Subject: Brass garden tap for our own range

Hello,

We sell plumbing goods to householders and small builders. We want a brass garden tap for an outside wall, with a hose connection, and expect to take 100,000 a year. It should cost under 5 euros to make, packing excluded.

The tap screws with sealing tape into a wall elbow, which carries it, so the inlet is a G1/2 male thread to ISO 228. The outlet needs a G3/4 male thread for quick connectors. It must also take a plain 13 mm bore hose, held by a clip. The hose connection has to come off by hand, and the hose mustn't twist as it is fitted.

Supply pressure is up to 1.0 MPa, with water up to 45 °C. People leave the tap open with the hose nozzle shut. We test every tap at 2 MPa for two minutes, shut, then open with the outlet capped. Backflow protection is already in the pipework.

Users must be able to set a fine flow that stays put, and shutting the tap mustn't knock the pipes. Closing at full pressure should take no more than 1.5 N m. It must survive a hard hand, 3 N m either way, and a 200 N pull on the hose. The waterway should nowhere be smaller than a 9 mm bore.

Many go into recessed wall boxes: at most 120 mm long including the inlet thread, and 130 mm high, shut or open. Leave 15 mm between handle and wall for knuckles. We'd like it under 250 g.

A householder should be able to cure a drip at the outlet or a weep at the handle with spanners and a screwdriver, leaving the tap on the wall.

Regards,
Purchasing, outdoor plumbing

## Design

**What the tap has to withstand**

There are two pressure cases. Shut, the inlet side and the seat carry the water. Open with the nozzle shut, every joint up to the hose carries it. Both are tested at 2 MPa. On top come a 3 N m hand at either end of the handle's travel and 200 N on the hose. That pull bends the inlet, because the elbow holds the whole tap.

**Setting a fine flow without knocking the pipes**

A quarter-turn ball valve is compact, but its whole range lies in 90 degrees. It is hard to set finely, and a flick of the hand stops the water at once. A rubber washer screwed down on a seat is slower and easy to renew, so I take that.

The spindle thread is M12 x 1.75. It lifts the washer 4.8 mm in 2.75 turns. A 1 mm pitch would need 4.8 turns for the same lift. The lead angle is about 3 degrees, well below the friction angle of brass on brass (8.5 degrees even at a friction of 0.15), so the setting holds.

The spindle rises with its handle. One that stays level would save 4.8 mm of height, but needs a separate travelling nut that is kept from turning. The height limit doesn't ask for that.

**A washer that doesn't scrub on its seat**

The washer is squeezed 0.4 mm in normal closing, which is 0.23 of a turn. Fixed to the spindle, it would rub about 10 mm round the seat under load each time (0.23 x π x 14.3 mm). So it sits in a loose brass jumper, whose 5.8 mm stem turns and slides in a 6 mm hole in the spindle. The water lifts the jumper after the spindle.

The seat bore is 12 mm and the washer 16 mm across and 4 mm thick. It stands 1 mm proud of the jumper's cup. A hard hand brings the cup's rim onto the brass seat, so the rubber is never squeezed by more than 25%. A shouldered M3 screw holds it and nips it by only 0.2 mm.

At 1.0 MPa the water pushes up with 160 N (on a 14.3 mm circle). Squeezing the rubber adds an estimated 200 N. With a friction of 0.2, thread and jumper face together act at a radius of 2.3 mm, which gives 0.84 N m. An estimated 0.3 N m for the packing brings it to 1.1 N m.

**One body with a dipping waterway**

Water must pass under the seat, up through it and out to a spout that turns down. A forged body would be solid, and straight drillings from its three mouths can't make that dip without extra holes and plugs. At 100,000 a year a steel die pays, so the body is gravity die cast in brass CC754S round one sand core. Only the inlet, the neck with its seat, and the spout are machined, which serves the cost aim.

The die parts in the plane of symmetry. The partition is flat and thickens towards the sides, so that the core leaves its box. Cast walls are about 2.6 mm, set by what the foundry can cast and not by pressure: the belly's hoop stress at test is 2 x 21.3 / (2 x 2.6) = 8 MPa. The tightest bore is 10.3 mm, in the spout.

The 200 N hose pull puts 15 N m on the relief behind the inlet thread. With 18.5 mm outside and 13.6 mm inside, that is 34 MPa.

**A head that stays put at the open stop**

At full lift, the top of the spindle's thread meets a collar in the head. A hard hand there tries to unscrew the head from the body. The head is therefore tightened to 12 N m on a hard vulcanised fibre ring, with an estimated clamp force of 3 kN. A soft rubber ring wouldn't hold that clamp. Undoing it should take about 10 N m, three times the hard hand.

The head is hot forged in CW617N with its 17 mm spanner hexagon, then turned. Its inner threads are cut into reliefs, so they are full to their ends. It screws into the neck with M20 x 1.5.

An EPDM packing ring seals the 7.9 mm shank. A gland turned from 15 mm hexagon bar presses it, with 1 mm of travel left to take up wear. EPDM suits the 45 °C water and outdoor air in all three rubber seals. The grease must be silicone, since mineral grease swells it.

**The handle, the wall and the box**

The spindle's axis is 39 mm from the back of the inlet flange. The 15 mm for knuckles therefore allows a handle radius of 24 mm, and I use 22 mm. A forged wheel of that size needs its own die and trimming. A T-handle turned from free-cutting bar needs neither, and serves the cost aim. A slotted M3 screw through hub and spindle fixes it. A grooved pin would have to be driven out before the packing could be renewed. The screw's head sits on a small flat, its plain shank passes through the spindle, and its thread holds in the hub's far wall. At 3 N m it sees 400 N at each side of the spigot, a shear of about 60 MPa in the shank and 90 MPa at the root of the thread. Only about 1.4 mm of thread engages, so it is tightened to no more than 0.3 N m.

The handle sits high enough to leave 15 mm between its arms and the gland when shut. In front, the spout's face is centred 37.5 mm from the spindle's axis, which keeps the union within the length limit.

**A hose that comes off by hand**

Barbs cast on the spout would leave no thread for quick connectors. Instead a separate barbed tail is held on the G3/4 spout by a ribbed nut, which turns freely round it, so the hose doesn't twist. The nut is hot forged with its ribs. The tail is turned from bar, with three 14.9 mm barbs for the 13 mm hose.

**Other processes and bought parts**

Spindle and jumper are turned from CW617N bar. The washer screw and the handle screw are cold headed and their threads rolled. The packing is moulded, and the two flat rubber washers are die cut from sheet. The fibre ring is bought in a standard size. Nothing is plated, which saves a process and leaves nothing to flake outdoors.

**Order of assembly**

1. Screw the washer into the jumper.
2. Grease the spindle and screw it up into the head from below. Add packing and gland from above.
3. Seat the handle and drill through handle and spindle together. Ream the hole as far as the hub's far wall, tap that wall M3, and put in the handle screw.
4. Fit the fibre ring and the jumper; grease holds its stem in the spindle.
5. With the spindle wound open, screw the head into the body and tighten it.
6. Set the gland.
7. Drop the tail through the nut, add its washer and screw the union on. Then test the tap.

**Check against the brief**

- Threads, G1/2 and G3/4: met in size. How quick connectors hold on the short spout thread is to be tested.
- Hose: the barbs suit a 13 mm bore, and the union comes off by hand without twisting the hose, met. Grip under the clip is to be tested. The tail's end is 13.4 mm across, so the hose must be stretched to start on it; if that proves too hard, the end must taper to under 13 mm.
- 1.0 MPa working and 2 MPa test: wall stress is low; tightness is to be tested on every tap.
- 45 °C: met for the rubber, as EPDM stands over 100 °C in water. Whether the fibre ring keeps the head's clamp after warm soaking and drying is to be tested; if not, a ring of rubber-bound aramid fibre sheet must replace it.
- Fine flow that stays put: met, 2.75 turns on a self-locking thread. Pipe knock: to be tested.
- Closing torque: 1.1 N m estimated against 1.5, to be tested.
- Hard hand, 3 N m: to be tested, and with it whether the handle screw stays tight. If grease lowers the friction to 0.15, the effective radius falls to 1.8 mm and the thrust reaches about 1.7 kN. The jumper's plate is worst, at an estimated 160 MPa.
- Hose pull, 200 N: to be tested. The inlet is at 34 MPa; the nut's lip and the tail's thin flange are worst, at an estimated 110 MPa with the union tight. That is for a pull along the spout. A sideways one tilts the tail in the nut and puts about 9 N m on the taped thread, which is still to be worked out.
- Waterway: met, about 80 mm² at the least against 64 mm².
- Length: met, 103 mm against 120. Height: met, 118 mm against 130, with the tap open.
- Knuckle room: met, 17 mm against 15.
- Mass: missed, about 314 g against 250 g. The cast body alone is about 179 g. Its walls are already as thin as the foundry can cast, and the other pieces would have to lose 64 of their 135 g, so I ask Purchasing whether 314 g will do.
- Repair: met for a dripping outlet and for a weep. For a drip, a 17 mm spanner undoes the head and a screwdriver the washer screw. A weep is cured by turning the gland, or with a new packing: a screwdriver takes out the handle screw, the handle lifts off and a spanner undoes the gland. The handle goes back the same way round, as its hole is finished together with the spindle's.
- Cost: not costed. The one-piece casting, turned handle and bare finish serve it, but the sum against 5 euros must be done before the dies are ordered.

The small head and low union also leave short threads. The spout has only 4.5 mm of full thread, about 2.5 turns, and the gland engages 4 mm. Both keep the tap compact, but they stay open until the pressure test and the trial with quick connectors prove them. If either fails, the spout's collar or the gland's thread must be made longer.

design.py (build123d, millimetres) builds the pieces and their assembly, and ends with product, the parts list, where each made piece names the folder of its shop programs. Its other words: bodies: what moves as one, the first standing still; joins: how the copies of a body hold; joints: a tree, each at 0 in the pose drawn; after: joints that move first; holds_by: the pair that keeps a setting, or hand, or load; stops: copies that meet at the end of a range; order: each copy with the way it comes from, and how far; show: about six seconds of the product at work; stands: false if it is held, hung or bolted down; mounted: what a wall, door or bench holds; comes_out: pulls right out; yearly: how many are made in a year; spec: the ratings, loads, sizes and flows of such a product; tolerances: datums, sizes and fits that matter, by piece.

FILE: design.py
"""Brass garden tap, G1/2, with a rising spindle and a G3/4 hose union. It stands shut."""

from math import cos, radians, sin, tan

from build123d import *


# Standard faces
G12, G34, G_PITCH = 20.955, 26.441, 25.4 / 14  # ISO 228: G1/2 inlet, G3/4 spout
G_DEPTH, G_LEAD = 1.2, 0.7  # the spout's thread starts with a 30 degree chamfer to below its root
LEAD = 0.3  # chamfer on ends and mouths
STOCK = 1  # on cast and forged faces that are cut

# Body: the origin is where the inlet's axis crosses the spindle's
BARREL = [  # round sections from inlet to spout: x, z, diameter, degrees turned down
    (38, 0, 18.5, 0), (32, 0, 18.5, 0), (26, 0, 18.5, 0), (19.5, 0, 19.5, 0), (13, 0, 22, 0),
    (6.5, 0, 25, 0), (0, 0, 26.5, 0), (-6.5, 0.2, 25.5, 0), (-13, 0.5, 22.5, 0), (-19, 0.5, 19, 4),
    (-25, -0.5, 17, 18), (-30.5, -3.5, 16.5, 42), (-34, -8, 16, 62), (-36, -13, 15.5, 76), (-37, -18, 15.5, 82)]
NECK_D, NECK_TOP, NECK_BLEND = 25.5, 21.3, 7
FLANGE_D, FLANGE_FRONT, FLANGE_BACK = 28, 36, 39
FLANGE_CONE, FLANGE_ROUND, FLANGE_BLEND = 1.5, 0.8, 2
INLET_END, INLET_LEAD = 51, 1.2
INLET_RELIEF_D, INLET_RELIEF = 18.5, 2.65
SPOUT_X, SPOUT_Z, SPOUT_LEAN = -37.5, -21.2, 8  # middle of the spout's face
COLLAR_CONE, COLLAR_BLEND, COLLAR_BEVEL = 2.5, 1.5, 0.5
COLLAR_H = 5.7
WALL, CORE_ROUND, CORE_DRAFT = 2.6, 1.5, 0.3
INLET_BORE, INLET_FLARE_X, INLET_FLARE_D, MOUTH_D = 13.6, 32, 12.5, 16
SEAT_Z, SEAT_BORE = 0, 12  # the seat is the flat floor of the neck's bore, with a rounded edge
CHAMBER_D, CHAMBER_TOP = 20.5, 9.6
NECK_CORE_D, SEAT_CORE_D = 16.5, SEAT_BORE - 2 * STOCK  # as cast
BACK_X, WEIR_X, WEIR_SLOPE, PARTITION_BEND = 10.5, -11.8, 30, 2.5  # the partition's outlet side

# Seals: outside, hole and free thickness; and how far the rubber ones are squeezed
HEAD_SEAL = (26, 20.2, 1)  # hard fibre, for M20: the head is tightened on it with 12 N m, and needs no thread lock
PACKING, PACKING_SQUEEZE = (11.5, 7.7, 3), 0.3  # 70 Shore A
SEAT_WASHER, SEAT_SQUEEZE = (16, 4, 4), 0.4  # 80 Shore A
UNION_WASHER, UNION_SQUEEZE = (24, 14.6, 1.5), 0.3  # for a G3/4 union

# Head: the origin is the underside of its flange
HEAD_FLANGE_D, HEAD_FLANGE_T, HEAD_FLANGE_ROUND = 26, 1.8, 0.6
HEAD_AF, HEX_DRAFT, HEX_ROUND, HEX_ROOT = 17, 1, 1, 0.6  # for a 17 spanner
HEAD_CORNER_D, HEAD_CONE_Z, HEAD_CONE_TOP = 20, 7, 9
HEAD_TOP_D, HEAD_H = 16.3, 16  # the top is turned from inside the drafted hexagon
HEAD_THREAD, HEAD_PITCH, HEAD_SPIGOT, HEAD_LEAD = 20, 1.5, 10.5, 1  # M20 x 1.5
NECK_BORE = HEAD_THREAD - HEAD_PITCH
HEAD_RELIEF_D, HEAD_RELIEF, HEAD_LAND = 17.7, 2.15, 0.5  # the land centres the seal
HEAD_THREAD_TOP = -HEAD_LAND - HEAD_RELIEF
GUIDE_D, GUIDE_T = 8, 2  # the collar that guides and stops the spindle
RECESS_D, RECESS_H = 12.4, 4.15
BOX_D, BOX_DEPTH = PACKING[0], 9.5  # stuffing box: its plain bore takes the packing and the gland's nose
BOX_THREAD_L, BOX_RELIEF_D, BOX_RELIEF, BOX_LEAD = 4.5, 13.2, 1.5, 0.25
BOX_FLOOR, BOX_MOUTH = HEAD_H - BOX_DEPTH, HEAD_H - BOX_THREAD_L - BOX_RELIEF
STOP_Z = BOX_FLOOR - GUIDE_T

# Gland: the origin is the underside of its hexagon
GLAND_AF, GLAND_HEX_H, GLAND_CORNER_D, GLAND_BEVEL, GLAND_MOUTH = 15, 2, 16.5, 0.5, 0.8
GLAND_TAKE_UP, GLAND_TURN = 1, -10
GLAND_THREAD, GLAND_PITCH = 13, 1  # M13 x 1
GLAND_BORE, GLAND_NECK_D, GLAND_RELIEF, GLAND_LEAD = 8.2, 11.6, 1.5, 0.5
GLAND_NOSE_D, GLAND_NOSE, GLAND_CONE = BOX_D - 0.2, 1.6, 1.25  # its hollow cone wedges the packing onto the shank
GLAND_L = GLAND_TAKE_UP + BOX_DEPTH - PACKING[2] + PACKING_SQUEEZE

# Jumper, loose in the spindle: the origin is the top of its plate
PLATE_T, CUP_D, CUP_H, CUP_LEAD = 2.5, 17.6, 3, 0.2  # the cup's rim meets the seat before the washer is crushed
STEM_D, STEM_L = 5.8, 11
TAPPED_L, TAPPED_TIP, TAPPED_MOUTH_D, TAPPED_MOUTH = 7.5, 9.5, 3.1, 1  # for the washer screw

# Washer screw: the origin is its shoulder, which seats in the cup
KEEPER_D, KEEPER_PITCH, KEEPER_L = 3, 0.5, 5.5  # M3
KEEPER_BLANK_D = KEEPER_D - 0.65 * KEEPER_PITCH
KEEPER_HEAD_D, KEEPER_HEAD_H, KEEPER_ROUND, SLOT_W, SLOT_H = 7.5, 2, 0.8, 1, 1
KEEPER_SHOULDER = SEAT_WASHER[2] - 0.2  # the head nips the washer

# Handle: the origin is the middle of its hub
HANDLE_Z = 61.5
HUB_D, HUB_L, HUB_BEVEL = 10.5, 12.5, 0.5
WAIST_D, WAIST_ROUND, TIP_D, TIP_X, DOME_H = 7.8, 0.5, 10.5, 19, 3
DOME_R = (TIP_D**2 / 4 + DOME_H**2) / (2 * DOME_H)
SOCKET_D, SOCKET_TOP, SOCKET_POINT = 7.5, 2.6, 140  # the spindle seats in the drill's point
SOCKET_RISE = tan(radians(90 - SOCKET_POINT / 2)) / 2  # for each mm of diameter
SOCKET_TIP = SOCKET_TOP + SOCKET_D * SOCKET_RISE
FIXING_D, FIXING_PITCH, FIXING_L, FIXING_THREAD = 3, 0.5, 10, 2  # M3 screw: its hole is finished through handle and spindle together, and tapped in the hub's far wall
FIXING_SHANK_D, FIXING_HEAD_D, FIXING_HEAD_H = FIXING_D - 0.05, 5, 1.8
FIXING_FLAT, FIXING_FLAT_D = 4.75, 6  # the flat under its head, from the hub's middle

# Levels of the shut tap
HEAD_Z = NECK_TOP + HEAD_SEAL[2]
WASHER_Z = SEAT_Z - SEAT_SQUEEZE
SPINDLE_Z = WASHER_Z + SEAT_WASHER[2] + PLATE_T

# Spindle: the origin is its lower end
SHANK_D, SHOULDER_GAP, SHOULDER_LEAD = GUIDE_D - 0.1, 0.2, 0.2
SPIGOT_D, SPIGOT_END_D = SOCKET_D - 0.05, 1.5
SCREW_D, SCREW_PITCH, SCREW_LEAD, TURNS = 12, 1.75, 0.5, 2.75  # M12
NOSE_D, NOSE_L, STEM_HOLE_D, STEM_HOLE_L, STEM_HOLE_TIP = 9.7, 2.5, 6, 12, 13.8
NOSE_CONE = (SCREW_D - NOSE_D) / 2
SCREW_TOP = HEAD_Z + STOP_Z - TURNS * SCREW_PITCH - SPINDLE_Z  # meets the head's collar when open
FIXING_Z = HANDLE_Z - SPINDLE_Z
SHOULDER_Z = FIXING_Z - HUB_D / 2 - SHOULDER_GAP
SPIGOT_TOP, SPINDLE_L = (FIXING_Z + SOCKET_TIP - d * SOCKET_RISE for d in (SPIGOT_D, SPIGOT_END_D))

# Hose union: the origins are the underside of the nut and of the tail's flange
UNION_D, UNION_ROUND, UNION_DRAFT = 29.2, 0.8, 2
RIBS, RIB_D, RIB_W, RIB_L, RIB_FLANK, RIB_RAMP, RIB_BEVEL = 18, 30.4, 3.6, 7, 60, 1, 0.8
LIP_T, LIP_BORE, UNDERCUT_D, UNDERCUT_W = 1.4, 21, 26.5, 2.15
TAIL_FLANGE_D, TAIL_FLANGE_T, TAIL_BORE, TAIL_RIM_D, TAIL_RIM = 23.9, 1, 11.5, 15, 1
TAIL_BOSS_D = LIP_BORE - 0.4  # backs the flange and centres the tail in the lip
TAIL_L, TAIL_D, BARB_D, BARB_ROOT_D = 22.3, 14.6, 14.9, 14  # for hose of 13 bore
BARBS, BARB_PITCH, BARB_FIRST, BARB_BACK = 3, 5.3, 4.3, 0.6
TAIL_Z = UNION_SQUEEZE - UNION_WASHER[2] - TAIL_FLANGE_T  # from the spout's face
UNION_Z = TAIL_Z - LIP_T
UNION_H = COLLAR_H - UNION_Z

INLET = Rot(0, 90, 0)
SPOUT = Location((SPOUT_X, 0, SPOUT_Z), (0, SPOUT_LEAN, 0))
SPOUT_AXIS = Vector(sin(radians(SPOUT_LEAN)), 0, cos(radians(SPOUT_LEAN)))
BASE = (Align.CENTER, Align.CENTER, Align.MIN)


def turned(*outline):
    """A solid of revolution about z, from its outline as (diameter, z) or (diameter, z, corner radius)."""
    with BuildPart() as part:
        with BuildSketch(Plane.XZ) as sketch:
            Polygon(*[(d / 2, z) for d, z, *_ in outline], align=None)
            for d, z, r in (corner for corner in outline if len(corner) == 3):
                fillet(sketch.vertices().sort_by_distance((d / 2, z))[0], r)
        revolve(axis=Axis.Z)
    return part.part


def ring(outside, hole, thick):
    with BuildPart() as part:
        with BuildSketch():
            Circle(outside / 2)
            Circle(hole / 2, mode=Mode.SUBTRACT)
        extrude(amount=thick)
    return part.part


def barrel(wall=0):
    """The flowing tube from flange to collar, or the room inside its wall."""
    with BuildPart() as part:
        for x, z, d, down in BARREL:
            with BuildSketch(Plane(Location((x, 0, z), (0, 90 - down, 0)))):
                Circle(d / 2 - wall)
        loft()
    return part.part


def body_outside():
    """Barrel, neck, inlet flange and spout collar, blended into each other."""
    neck = turned((0, 0), (NECK_D, 0), (NECK_D, NECK_TOP), (0, NECK_TOP))
    flange = INLET * turned((0, FLANGE_FRONT - FLANGE_CONE), (FLANGE_D, FLANGE_FRONT, FLANGE_ROUND), (FLANGE_D, FLANGE_BACK), (0, FLANGE_BACK))
    collar = SPOUT * turned((0, 0), (G34, 0), (G34, COLLAR_H), (0, COLLAR_H + COLLAR_CONE))  # G3/4
    with BuildPart() as part:
        add(barrel())
        for boss, blend in ((neck, NECK_BLEND), (flange, FLANGE_BLEND), (collar, COLLAR_BLEND)):
            add(boss)
            fillet(part.edges(Select.NEW), blend)
    return part.part


def partition():
    """Down behind the chamber, level under it, and down again to the belly. It thickens toward the walls, so that the core leaves its box."""
    top, under, lean = SEAT_Z + STOCK, SEAT_Z - WALL, tan(radians(WEIR_SLOPE))
    weir = WEIR_X + WALL / cos(radians(WEIR_SLOPE)) - (top - under) * lean
    with BuildPart() as part:
        for y, draft in ((-NECK_D / 2, CORE_DRAFT), (0, 0), (NECK_D / 2, CORE_DRAFT)):
            with BuildSketch(Plane.XZ.offset(y)):
                with BuildLine():
                    sides = [FilletPolyline((back, NECK_D), (back, level), (front, level), (front - (NECK_D + level) * lean, -NECK_D), radius=bend)
                             for back, level, front, bend in ((BACK_X - draft, top + draft, WEIR_X - draft, PARTITION_BEND),
                                                              (BACK_X + WALL + draft, under - draft, weir + draft, 2 * PARTITION_BEND))]
                    for end in (0, 1):
                        Line(sides[0] @ end, sides[1] @ end)
                make_face()
        loft()
    return part.part


def waterway():
    """The room that the sand core leaves: inlet, belly, seat hole, chamber, neck and spout."""
    floor = SEAT_Z + STOCK + CORE_DRAFT
    with BuildPart() as rooms:
        add(barrel(WALL))
        add(partition(), mode=Mode.SUBTRACT)
        corners = rooms.edges(Select.NEW)
    with BuildPart() as part:
        add([room.fillet(CORE_ROUND, [e for e in corners if e in room.edges()]) for room in rooms.solids()])
        # seat hole, chamber and neck
        add(turned((0, SEAT_Z - WALL - STOCK), (SEAT_CORE_D, SEAT_Z - WALL - STOCK), (SEAT_CORE_D, floor), (NECK_CORE_D, floor), (CHAMBER_D, floor + WALL),
                   (CHAMBER_D, CHAMBER_TOP), (NECK_CORE_D, CHAMBER_TOP + WALL), (NECK_CORE_D, NECK_TOP), (0, NECK_TOP)))
        # both mouths
        add(INLET * turned((0, INLET_FLARE_X), (INLET_FLARE_D, INLET_FLARE_X), (INLET_BORE, FLANGE_FRONT), (INLET_BORE, INLET_END), (0, INLET_END)))
        add(SPOUT * turned((0, 0), (MOUTH_D, 0), (MOUTH_D - COLLAR_H, COLLAR_H), (0, COLLAR_H)))
    return part.part


def spout_thread():
    """The outline of the G3/4 thread from its lead to the bevel on the collar, as (diameter, z)."""
    return [(G34 - 2 * G_DEPTH, 0), (G34, G_LEAD), (G34, COLLAR_H - COLLAR_BEVEL), (G34 - 4 * COLLAR_BEVEL, COLLAR_H + COLLAR_BEVEL)]


def make_body():
    relief, under = FLANGE_BACK + INLET_RELIEF, SEAT_Z - WALL - STOCK
    with BuildPart() as body:
        add(body_outside())
        rims = body.edges().filter_by(GeomType.CIRCLE)
        chamfer([rims.sort_by(Axis.Z)[-1], rims.sort_by(Axis.X)[-1]], LEAD)
        # G1/2 inlet and its relief; G3/4 spout
        add(INLET * turned((0, FLANGE_BACK), (INLET_RELIEF_D, FLANGE_BACK), (INLET_RELIEF_D, relief), (G12, relief),
                           (G12, INLET_END - INLET_LEAD), (G12 - 2 * INLET_LEAD, INLET_END), (0, INLET_END)))
        add(SPOUT * turned(*spout_thread(), (UNION_D, COLLAR_H + COLLAR_BEVEL), (UNION_D, 0)), mode=Mode.SUBTRACT)
        add(waterway(), mode=Mode.SUBTRACT)
        # seat, and the thread for the head
        add(turned((0, under), (SEAT_BORE, under), (SEAT_BORE, SEAT_Z, LEAD), (NECK_BORE, SEAT_Z),
                   (NECK_BORE, CHAMBER_TOP), (HEAD_THREAD, CHAMBER_TOP), (HEAD_THREAD, NECK_TOP), (0, NECK_TOP)), mode=Mode.SUBTRACT)
    return body.part


def head_hexagon(top=HEAD_CONE_TOP):
    """The spanner hexagon as it is forged, on the middle of the flange."""
    with BuildPart() as part:
        Cylinder(HEAD_FLANGE_D / 2 - STOCK, HEAD_FLANGE_T, align=BASE)
        with BuildSketch(Plane.XY.offset(HEAD_FLANGE_T)) as sketch:
            RegularPolygon(HEAD_AF / 2, 6, major_radius=False)
            fillet(sketch.vertices(), HEX_ROUND)
        extrude(amount=top - HEAD_FLANGE_T, taper=HEX_DRAFT)
        fillet(part.faces().filter_by(Plane.XY).sort_by(Axis.Z)[1].inner_wires()[0].edges(), HEX_ROOT)
    return part.part


def make_head():
    end, recess, box_thread = -HEAD_SPIGOT, STOP_Z - RECESS_H, HEAD_H - BOX_THREAD_L
    with BuildPart() as head:
        add(head_hexagon())
        add(turned((HEAD_CORNER_D, HEAD_CONE_Z), (HEAD_CORNER_D, HEAD_CONE_TOP), (HEAD_TOP_D, HEAD_CONE_TOP)), mode=Mode.SUBTRACT)
        # threaded spigot, relief, land, flange and round top
        add(turned((0, end), (HEAD_RELIEF_D, end), (HEAD_THREAD, end + HEAD_LEAD), (HEAD_THREAD, HEAD_THREAD_TOP),
                   (HEAD_RELIEF_D, HEAD_THREAD_TOP), (HEAD_RELIEF_D, -HEAD_LAND), (HEAD_THREAD, -HEAD_LAND), (HEAD_THREAD, 0),
                   (HEAD_FLANGE_D, 0), (HEAD_FLANGE_D, HEAD_FLANGE_T, HEAD_FLANGE_ROUND),
                   (HEAD_TOP_D, HEAD_FLANGE_T), (HEAD_TOP_D, HEAD_H - LEAD), (HEAD_TOP_D - 2 * LEAD, HEAD_H), (0, HEAD_H)))
        # from below: spindle thread, recess, collar, stuffing box, relief, gland thread
        add(turned((0, end), (SCREW_D, end), (SCREW_D, recess), (RECESS_D, recess), (RECESS_D, STOP_Z), (GUIDE_D, STOP_Z), (GUIDE_D, BOX_FLOOR),
                   (BOX_D, BOX_FLOOR), (BOX_D, BOX_MOUTH - BOX_LEAD), (BOX_D + 2 * BOX_LEAD, BOX_MOUTH), (BOX_RELIEF_D, BOX_MOUTH),
                   (BOX_RELIEF_D, box_thread), (GLAND_THREAD, box_thread), (GLAND_THREAD, HEAD_H), (0, HEAD_H)), mode=Mode.SUBTRACT)
    return head.part


def gland_sleeve():
    """The outline of the gland's nose and the start of its thread, as (diameter, z)."""
    nose = GLAND_NOSE - GLAND_L
    return [(GLAND_NOSE_D, -GLAND_L), (GLAND_NOSE_D, nose), (GLAND_THREAD, nose + GLAND_LEAD)]


def make_gland():
    with BuildPart() as gland:
        with BuildSketch():
            RegularPolygon(GLAND_AF / 2, 6, major_radius=False)
        extrude(amount=GLAND_HEX_H)
        add(turned((0, 0), (GLAND_CORNER_D, 0), (GLAND_CORNER_D, GLAND_HEX_H - GLAND_BEVEL), (GLAND_AF - LEAD, GLAND_HEX_H), (0, GLAND_HEX_H)),
            mode=Mode.INTERSECT)
        add(turned((GLAND_BORE + 2 * GLAND_CONE, -GLAND_L), *gland_sleeve(), (GLAND_THREAD, -GLAND_RELIEF), (GLAND_NECK_D, -GLAND_RELIEF),
                   (GLAND_NECK_D, 0), (GLAND_BORE, 0), (GLAND_BORE, GLAND_CONE - GLAND_L)))
        with Locations((0, 0, GLAND_HEX_H)):
            CounterSinkHole(GLAND_BORE / 2, GLAND_BORE / 2 + GLAND_MOUTH, counter_sink_angle=90)
    return gland.part


def make_packing():
    return ring(*PACKING)


def make_spindle():
    with BuildPart() as spindle:
        # nose, thread, shank and spigot
        add(turned((0, 0), (NOSE_D - 2 * LEAD, 0), (NOSE_D, LEAD), (NOSE_D, NOSE_L),
                   (SCREW_D, NOSE_L + NOSE_CONE), (SCREW_D, SCREW_TOP - SCREW_LEAD), (NOSE_D, SCREW_TOP),
                   (SHANK_D, SCREW_TOP), (SHANK_D, SHOULDER_Z - SHOULDER_LEAD), (SPIGOT_D, SHOULDER_Z),
                   (SPIGOT_D, SPIGOT_TOP), (SPIGOT_END_D, SPINDLE_L), (0, SPINDLE_L)))
        # holes for the jumper's stem and the handle screw
        add(turned((0, 0), (STEM_HOLE_D + 2 * LEAD, 0), (STEM_HOLE_D, LEAD), (STEM_HOLE_D, STEM_HOLE_L), (0, STEM_HOLE_TIP)), mode=Mode.SUBTRACT)
        with BuildSketch(Plane.XZ), Locations((0, FIXING_Z)):
            Circle(FIXING_D / 2)
        extrude(amount=SHANK_D, both=True, mode=Mode.SUBTRACT)
    return spindle.part


def make_handle():
    hub, end = HUB_L / 2, TIP_X + DOME_H
    with BuildPart() as handle:
        with BuildSketch() as sketch:
            with BuildLine():
                Polyline((end, 0), (0, 0), (0, HUB_D / 2), (hub - HUB_BEVEL, HUB_D / 2), (hub, HUB_D / 2 - HUB_BEVEL), (hub, WAIST_D / 2), (TIP_X, TIP_D / 2))
                RadiusArc((TIP_X, TIP_D / 2), (end, 0), DOME_R)
            make_face()
            fillet(sketch.vertices().sort_by_distance((hub, WAIST_D / 2))[0], WAIST_ROUND)
            mirror(about=Plane.YZ)
        revolve(axis=Axis.X)
        # socket from below, the screw's hole and the flat under its head
        add(turned((0, -HUB_D), (SOCKET_D, -HUB_D), (SOCKET_D, SOCKET_TOP), (0, SOCKET_TIP)), mode=Mode.SUBTRACT)
        with BuildSketch(Plane.XZ):
            Circle(FIXING_D / 2)
        extrude(amount=HUB_D, both=True, mode=Mode.SUBTRACT)
        with BuildSketch(Plane.XZ.offset(FIXING_FLAT)):
            Circle(FIXING_FLAT_D / 2)
        extrude(amount=HUB_D, mode=Mode.SUBTRACT)
    return handle.part


def make_handle_screw():
    """The origin is the underside of its head."""
    with BuildPart() as screw:
        add(turned((0, -FIXING_L), (FIXING_D - 2 * LEAD, -FIXING_L), (FIXING_D, LEAD - FIXING_L), (FIXING_D, FIXING_THREAD - FIXING_L),
                   (FIXING_SHANK_D, FIXING_THREAD - FIXING_L), (FIXING_SHANK_D, 0), (FIXING_HEAD_D, 0),
                   (FIXING_HEAD_D, FIXING_HEAD_H, KEEPER_ROUND), (0, FIXING_HEAD_H)))
        with Locations((0, 0, FIXING_HEAD_H - SLOT_H)):
            Box(FIXING_HEAD_D, SLOT_W, SLOT_H, align=BASE, mode=Mode.SUBTRACT)
    return screw.part

def make_jumper():
    floor, rim, core = -PLATE_T, -PLATE_T - CUP_H, KEEPER_D - KEEPER_PITCH
    with BuildPart() as jumper:
        # cup, plate and stem
        add(turned((0, floor), (SEAT_WASHER[0], floor), (SEAT_WASHER[0], rim), (CUP_D - 2 * CUP_LEAD, rim), (CUP_D, rim + CUP_LEAD),
                   (CUP_D, -LEAD), (CUP_D - 2 * LEAD, 0), (STEM_D, 0), (STEM_D, STEM_L - LEAD), (STEM_D - 2 * LEAD, STEM_L), (0, STEM_L)))
        # tapped hole
        add(Pos(0, 0, floor) * turned((0, 0), (TAPPED_MOUTH_D, 0), (TAPPED_MOUTH_D, TAPPED_MOUTH), (KEEPER_D, TAPPED_MOUTH), (KEEPER_D, TAPPED_L),
                                      (core, TAPPED_L), (core, TAPPED_TIP - 0.3 * core), (0, TAPPED_TIP)), mode=Mode.SUBTRACT)
    return jumper.part


def make_washer_screw():
    top = KEEPER_SHOULDER + KEEPER_HEAD_H
    with BuildPart() as screw:
        add(turned((0, -KEEPER_L), (KEEPER_D, -KEEPER_L), (KEEPER_D, -KEEPER_PITCH), (KEEPER_BLANK_D, -KEEPER_PITCH), (KEEPER_BLANK_D, 0),
                   (SEAT_WASHER[1], 0), (SEAT_WASHER[1], KEEPER_SHOULDER), (KEEPER_HEAD_D, KEEPER_SHOULDER), (KEEPER_HEAD_D, top, KEEPER_ROUND), (0, top)))
        with Locations((0, 0, top - SLOT_H)):
            Box(KEEPER_HEAD_D, SLOT_W, SLOT_H, align=BASE, mode=Mode.SUBTRACT)
    return screw.part

def union_outside(top=UNION_H):
    """The ribbed ring as it is forged, up to a height."""
    taper = 2 * tan(radians(UNION_DRAFT))
    ring_d, rib_d, foot = UNION_D + taper * (top - UNION_H), RIB_D + taper * (top - UNION_H), UNION_H - RIB_L
    with BuildPart() as part:
        with BuildSketch(Plane.XY.offset(top)), PolarLocations(UNION_D / 2, RIBS):
            Trapezoid(RIB_W, 2 * RIB_RAMP, RIB_FLANK, rotation=-90)
        extrude(amount=foot - top, taper=UNION_DRAFT)
        add(turned((0, foot), (UNION_D - RIB_RAMP, foot), (RIB_D - taper * RIB_L, foot + RIB_RAMP), (rib_d, top), (0, top)), mode=Mode.INTERSECT)
        add(turned((0, 0), (UNION_D - taper * UNION_H, 0, UNION_ROUND), (ring_d, top), (0, top)))
    return part.part


def make_union_nut():
    with BuildPart() as nut:
        add(union_outside())
        add(turned((0, 0), (LIP_BORE, 0), (LIP_BORE, LIP_T), (UNDERCUT_D, LIP_T), (UNDERCUT_D, LIP_T + UNDERCUT_W), (G34, LIP_T + UNDERCUT_W),  # G3/4
                   (G34, UNION_H), (0, UNION_H)), mode=Mode.SUBTRACT)
        add(turned((RIB_D - 2 * RIB_BEVEL, UNION_H), (RIB_D + 2 * RIB_BEVEL, UNION_H - 2 * RIB_BEVEL), (RIB_D + 2 * RIB_BEVEL, UNION_H)), mode=Mode.SUBTRACT)
    return nut.part


def barbs():
    """The tail's outline from its end to its flange, as (diameter, z)."""
    outline = [(BARB_ROOT_D - 2 * LEAD, -TAIL_L), (BARB_ROOT_D + LEAD, LEAD * 1.5 - TAIL_L)]
    for k in range(BARBS):
        crest = BARB_FIRST + k * BARB_PITCH - TAIL_L
        outline += [(BARB_D, crest - LEAD), (BARB_D, crest), (BARB_ROOT_D, crest + BARB_BACK), (BARB_ROOT_D, crest + 2 * BARB_BACK)]
    return outline + [(TAIL_D, -LIP_T - BARB_BACK), (TAIL_D, -LIP_T), (TAIL_BOSS_D, -LIP_T), (TAIL_BOSS_D, 0)]


def make_hose_tail():
    with BuildPart() as tail:
        add(turned((0, -TAIL_L), *barbs(), (TAIL_FLANGE_D, 0), (TAIL_FLANGE_D, TAIL_FLANGE_T),
                   (TAIL_RIM_D, TAIL_FLANGE_T), (TAIL_RIM_D, TAIL_FLANGE_T + TAIL_RIM), (0, TAIL_FLANGE_T + TAIL_RIM)))  # the rim centres the washer
        Hole(TAIL_BORE / 2)
    return tail.part


def make_head_seal():
    return ring(*HEAD_SEAL)


def make_seat_washer():
    return ring(*SEAT_WASHER)


def make_union_washer():
    return ring(*UNION_WASHER)


AXIS_Z = -(SPOUT * Pos(BARB_ROOT_D / 2, 0, TAIL_Z - TAIL_L)).position.Z  # the inlet's height over the tail's lowest point
TAP = Pos(0, 0, AXIS_Z)
ACROSS = Rot(90, 0, 0)

if __name__ == "__main__":
    assembly = Compound(children=[
        TAP * make_body(),  # Body
        TAP * Pos(0, 0, NECK_TOP) * make_head_seal(),  # Head seal
        TAP * Pos(0, 0, HEAD_Z) * make_head(),  # Head
        TAP * Pos(0, 0, HEAD_Z + BOX_FLOOR) * make_packing(),  # Packing
        TAP * Pos(0, 0, HEAD_Z + HEAD_H + GLAND_TAKE_UP) * Rot(0, 0, GLAND_TURN) * make_gland(),  # Gland
        TAP * Pos(0, 0, SPINDLE_Z) * make_spindle(),  # Spindle
        TAP * Pos(0, 0, HANDLE_Z) * make_handle(),  # Handle
        TAP * Pos(0, -FIXING_FLAT, HANDLE_Z) * ACROSS * make_handle_screw(),  # Handle screw
        TAP * Pos(0, 0, SPINDLE_Z) * make_jumper(),  # Jumper
        TAP * Pos(0, 0, WASHER_Z) * make_seat_washer(),  # Seat washer
        TAP * Pos(0, 0, SPINDLE_Z - PLATE_T) * Rot(180, 0, 0) * make_washer_screw(),  # Washer screw
        TAP * SPOUT * Pos(0, 0, TAIL_Z + TAIL_FLANGE_T) * make_union_washer(),  # Union washer
        TAP * SPOUT * Pos(0, 0, TAIL_Z) * make_hose_tail(),  # Hose tail
        TAP * SPOUT * Pos(0, 0, UNION_Z) * make_union_nut(),  # Union nut
    ])


def thread(male, d, pitch, start, end, place=Location()):
    return {"male": male, "d": d, "pitch": pitch, "from": (place * Pos(0, 0, start)).position, "to": (place * Pos(0, 0, end)).position}


def made(folder, material, *threads, finish="brass"):
    return {"folder": folder, "material": material, "finish": finish, "threads": threads}


UP, DOWN, FRONT = (0, 0, 1), (0, 0, -1), (0, -1, 0)
OPEN, UNION_OFF = 360 * TURNS, -360 * 3.5
LIFT = TURNS * SCREW_PITCH
SPOUT_AT = (TAP * SPOUT).position

product = {
    "name": "Brass garden tap with hose union",
    "yearly": 100000,
    "pieces": {
        "Body": made("body", "brass CC754S", thread(True, G12, G_PITCH, FLANGE_BACK + INLET_RELIEF, INLET_END, INLET),
                     thread(True, G34, G_PITCH, 0, COLLAR_H, SPOUT), thread(False, HEAD_THREAD, HEAD_PITCH, CHAMBER_TOP, NECK_TOP), finish="cast brass"),
        "Head": made("head", "brass CW617N", thread(True, HEAD_THREAD, HEAD_PITCH, -HEAD_SPIGOT, HEAD_THREAD_TOP),
                     thread(False, SCREW_D, SCREW_PITCH, -HEAD_SPIGOT, STOP_Z - RECESS_H),
                     thread(False, GLAND_THREAD, GLAND_PITCH, HEAD_H - BOX_THREAD_L, HEAD_H)),
        "Head seal": {"bought": "sealing washer 20 x 26 x 1, vulcanised fibre", "material": "vulcanised fibre", "finish": "black plastic", "grams": 0.3},
        "Packing": made("packing", "rubber EPDM", finish="black rubber"),
        "Gland": made("gland", "brass C360", thread(True, GLAND_THREAD, GLAND_PITCH, GLAND_NOSE - GLAND_L, -GLAND_RELIEF)),
        "Spindle": made("spindle", "brass CW617N", thread(True, SCREW_D, SCREW_PITCH, NOSE_L, SCREW_TOP)),
        "Handle": made("handle", "brass C360", thread(False, FIXING_D, FIXING_PITCH, -HUB_D / 2, -SOCKET_D / 2, ACROSS)),
        "Handle screw": made("handle_screw", "brass C260", thread(True, FIXING_D, FIXING_PITCH, -FIXING_L, FIXING_THREAD - FIXING_L)),
        "Jumper": made("jumper", "brass CW617N", thread(False, KEEPER_D, KEEPER_PITCH, TAPPED_MOUTH - PLATE_T, TAPPED_L - PLATE_T)),
        "Seat washer": made("seat_washer", "rubber EPDM", finish="black rubber"),
        "Washer screw": made("washer_screw", "brass C260", thread(True, KEEPER_D, KEEPER_PITCH, -KEEPER_L, -KEEPER_PITCH)),
        "Union washer": made("union_washer", "rubber EPDM", finish="black rubber"),
        "Hose tail": made("hose_tail", "brass CW617N"),
        "Union nut": made("union_nut", "brass CW617N", thread(False, G34, G_PITCH, LIP_T + UNDERCUT_W, UNION_H)),
    },
    "bodies": {
        "body": ["Body-1"],
        "spindle": ["Spindle-1", "Handle-1", "Handle screw-1"],
        "jumper": ["Jumper-1", "Seat washer-1", "Washer screw-1"],
        "gland": ["Gland-1"],
        "union": ["Union nut-1"],
        "tail": ["Hose tail-1", "Union washer-1"],
    },
    "joins": [],
    "joints": [
        {"name": "handle", "type": "screw", "on": "body", "moves": "spindle", "at": (0, 0, AXIS_Z + HEAD_Z), "axis": UP, "pitch": SCREW_PITCH, "range": [0, OPEN],
         "holds_by": ["Packing-1", "Spindle-1"]},  # its thread also locks itself, and runs on past 0 until the cup's rim meets the seat
        {"name": "jumper", "type": "turn-slide", "on": "body", "moves": "jumper", "at": (0, 0, AXIS_Z + SPINDLE_Z), "axis": UP,
         "range": {"slide": [0, LIFT]}, "after": {"handle": OPEN}, "holds_by": "load"},  # the water lifts it after the spindle; without flow it drops on the seat
        {"name": "gland", "type": "screw", "on": "body", "moves": "gland", "at": (0, 0, AXIS_Z + HEAD_Z + HEAD_H), "axis": UP, "pitch": GLAND_PITCH,
         "range": [0, 360 * GLAND_L / GLAND_PITCH], "comes_out": True, "holds_by": ["Gland-1", "Packing-1"]},  # a turn past 0 takes up wear
        {"name": "union", "type": "screw", "on": "body", "moves": "union", "at": SPOUT_AT, "axis": SPOUT_AXIS, "pitch": G_PITCH, "range": [UNION_OFF, 0], "comes_out": True,
         "holds_by": ["Union washer-1", "Body-1"]},  # hand tight at 0, and can be turned further into the washer
        {"name": "tail swivel", "type": "hinge", "on": "union", "moves": "tail", "at": SPOUT_AT, "axis": SPOUT_AXIS},  # only while the nut is slack
    ],
    "stops": [{"joint": "handle", "at": 0, "between": ["Spindle-1", "Jumper-1"]}, {"joint": "handle", "at": OPEN, "between": ["Spindle-1", "Head-1"]},
              {"joint": "jumper.slide", "at": LIFT, "between": ["Jumper-1", "Spindle-1"]}, {"joint": "jumper.slide", "at": 0, "between": ["Seat washer-1", "Body-1"]},
              {"joint": "union", "at": 0, "between": ["Union washer-1", "Body-1"]}],
    "order": [
        {"put": ["Body-1"]},
        {"group": "valve", "steps": [
            {"put": ["Jumper-1"]},
            {"put": ["Seat washer-1"], "from": DOWN, "travel": 10},
            {"put": ["Washer screw-1"], "from": DOWN, "travel": 15}]},
        {"group": "headwork", "steps": [
            {"put": ["Spindle-1"]},
            {"put": ["Head-1"], "from": UP, "travel": 60},
            {"put": ["Packing-1"], "from": UP, "travel": 40},
            {"put": ["Gland-1"], "from": UP, "travel": 40},
            {"put": ["Handle-1"], "from": UP, "travel": 15},
            {"put": ["Handle screw-1"], "from": FRONT, "travel": 15},
            {"put": ["Head seal-1"], "from": DOWN, "travel": 20},
            {"put": ["@valve"], "from": DOWN, "travel": 15}]},  # silicone grease keeps the stem in while the head is fitted
        {"put": ["@headwork"], "from": UP, "travel": 30},
        {"group": "hose union", "steps": [
            {"put": ["Union nut-1"]},
            {"put": ["Hose tail-1"], "from": SPOUT_AXIS, "travel": 35},
            {"put": ["Union washer-1"], "from": SPOUT_AXIS, "travel": 12}]},
        {"put": ["@hose union"], "from": -SPOUT_AXIS, "travel": 15},
    ],
    "show": [{"move": {"handle": OPEN, "jumper.slide": LIFT}, "seconds": 2}, {"move": {"handle": 0, "jumper.slide": 0}, "seconds": 2},
             {"move": {"union": UNION_OFF, "tail swivel": -UNION_OFF}, "seconds": 1.2}, {"move": {"union": 0, "tail swivel": 0}, "seconds": 1.2}],
    "tolerances": {"together": [["Handle", "Spindle"]]},
    "stands": False,
    "mounted": ["Body-1"],
    "spec": {
        "use": "outdoor, wet",
        "mates": [["Body-1", "G1/2"], ["Body-1", "G3/4"]],
        "size": [103, 30, 113],
        "loads": [{"in": "Body-1", "bar": 20}, {"joint": "handle", "newton_metres": 3}, {"on": "Hose tail-1", "newtons": 200, "way": -SPOUT_AXIS}],  # test pressure, full hand, hose
        "flows": [{"of": "water", "bar": 10, "in": (INLET_END - 2, 0, AXIS_Z), "out": SPOUT_AT + SPOUT_AXIS * (TAIL_Z - TAIL_L + 2),
                   "open": {"handle": OPEN, "jumper.slide": LIFT}, "shut": {"handle": 0, "jumper.slide": 0}, "bore": 9}],
    },
}
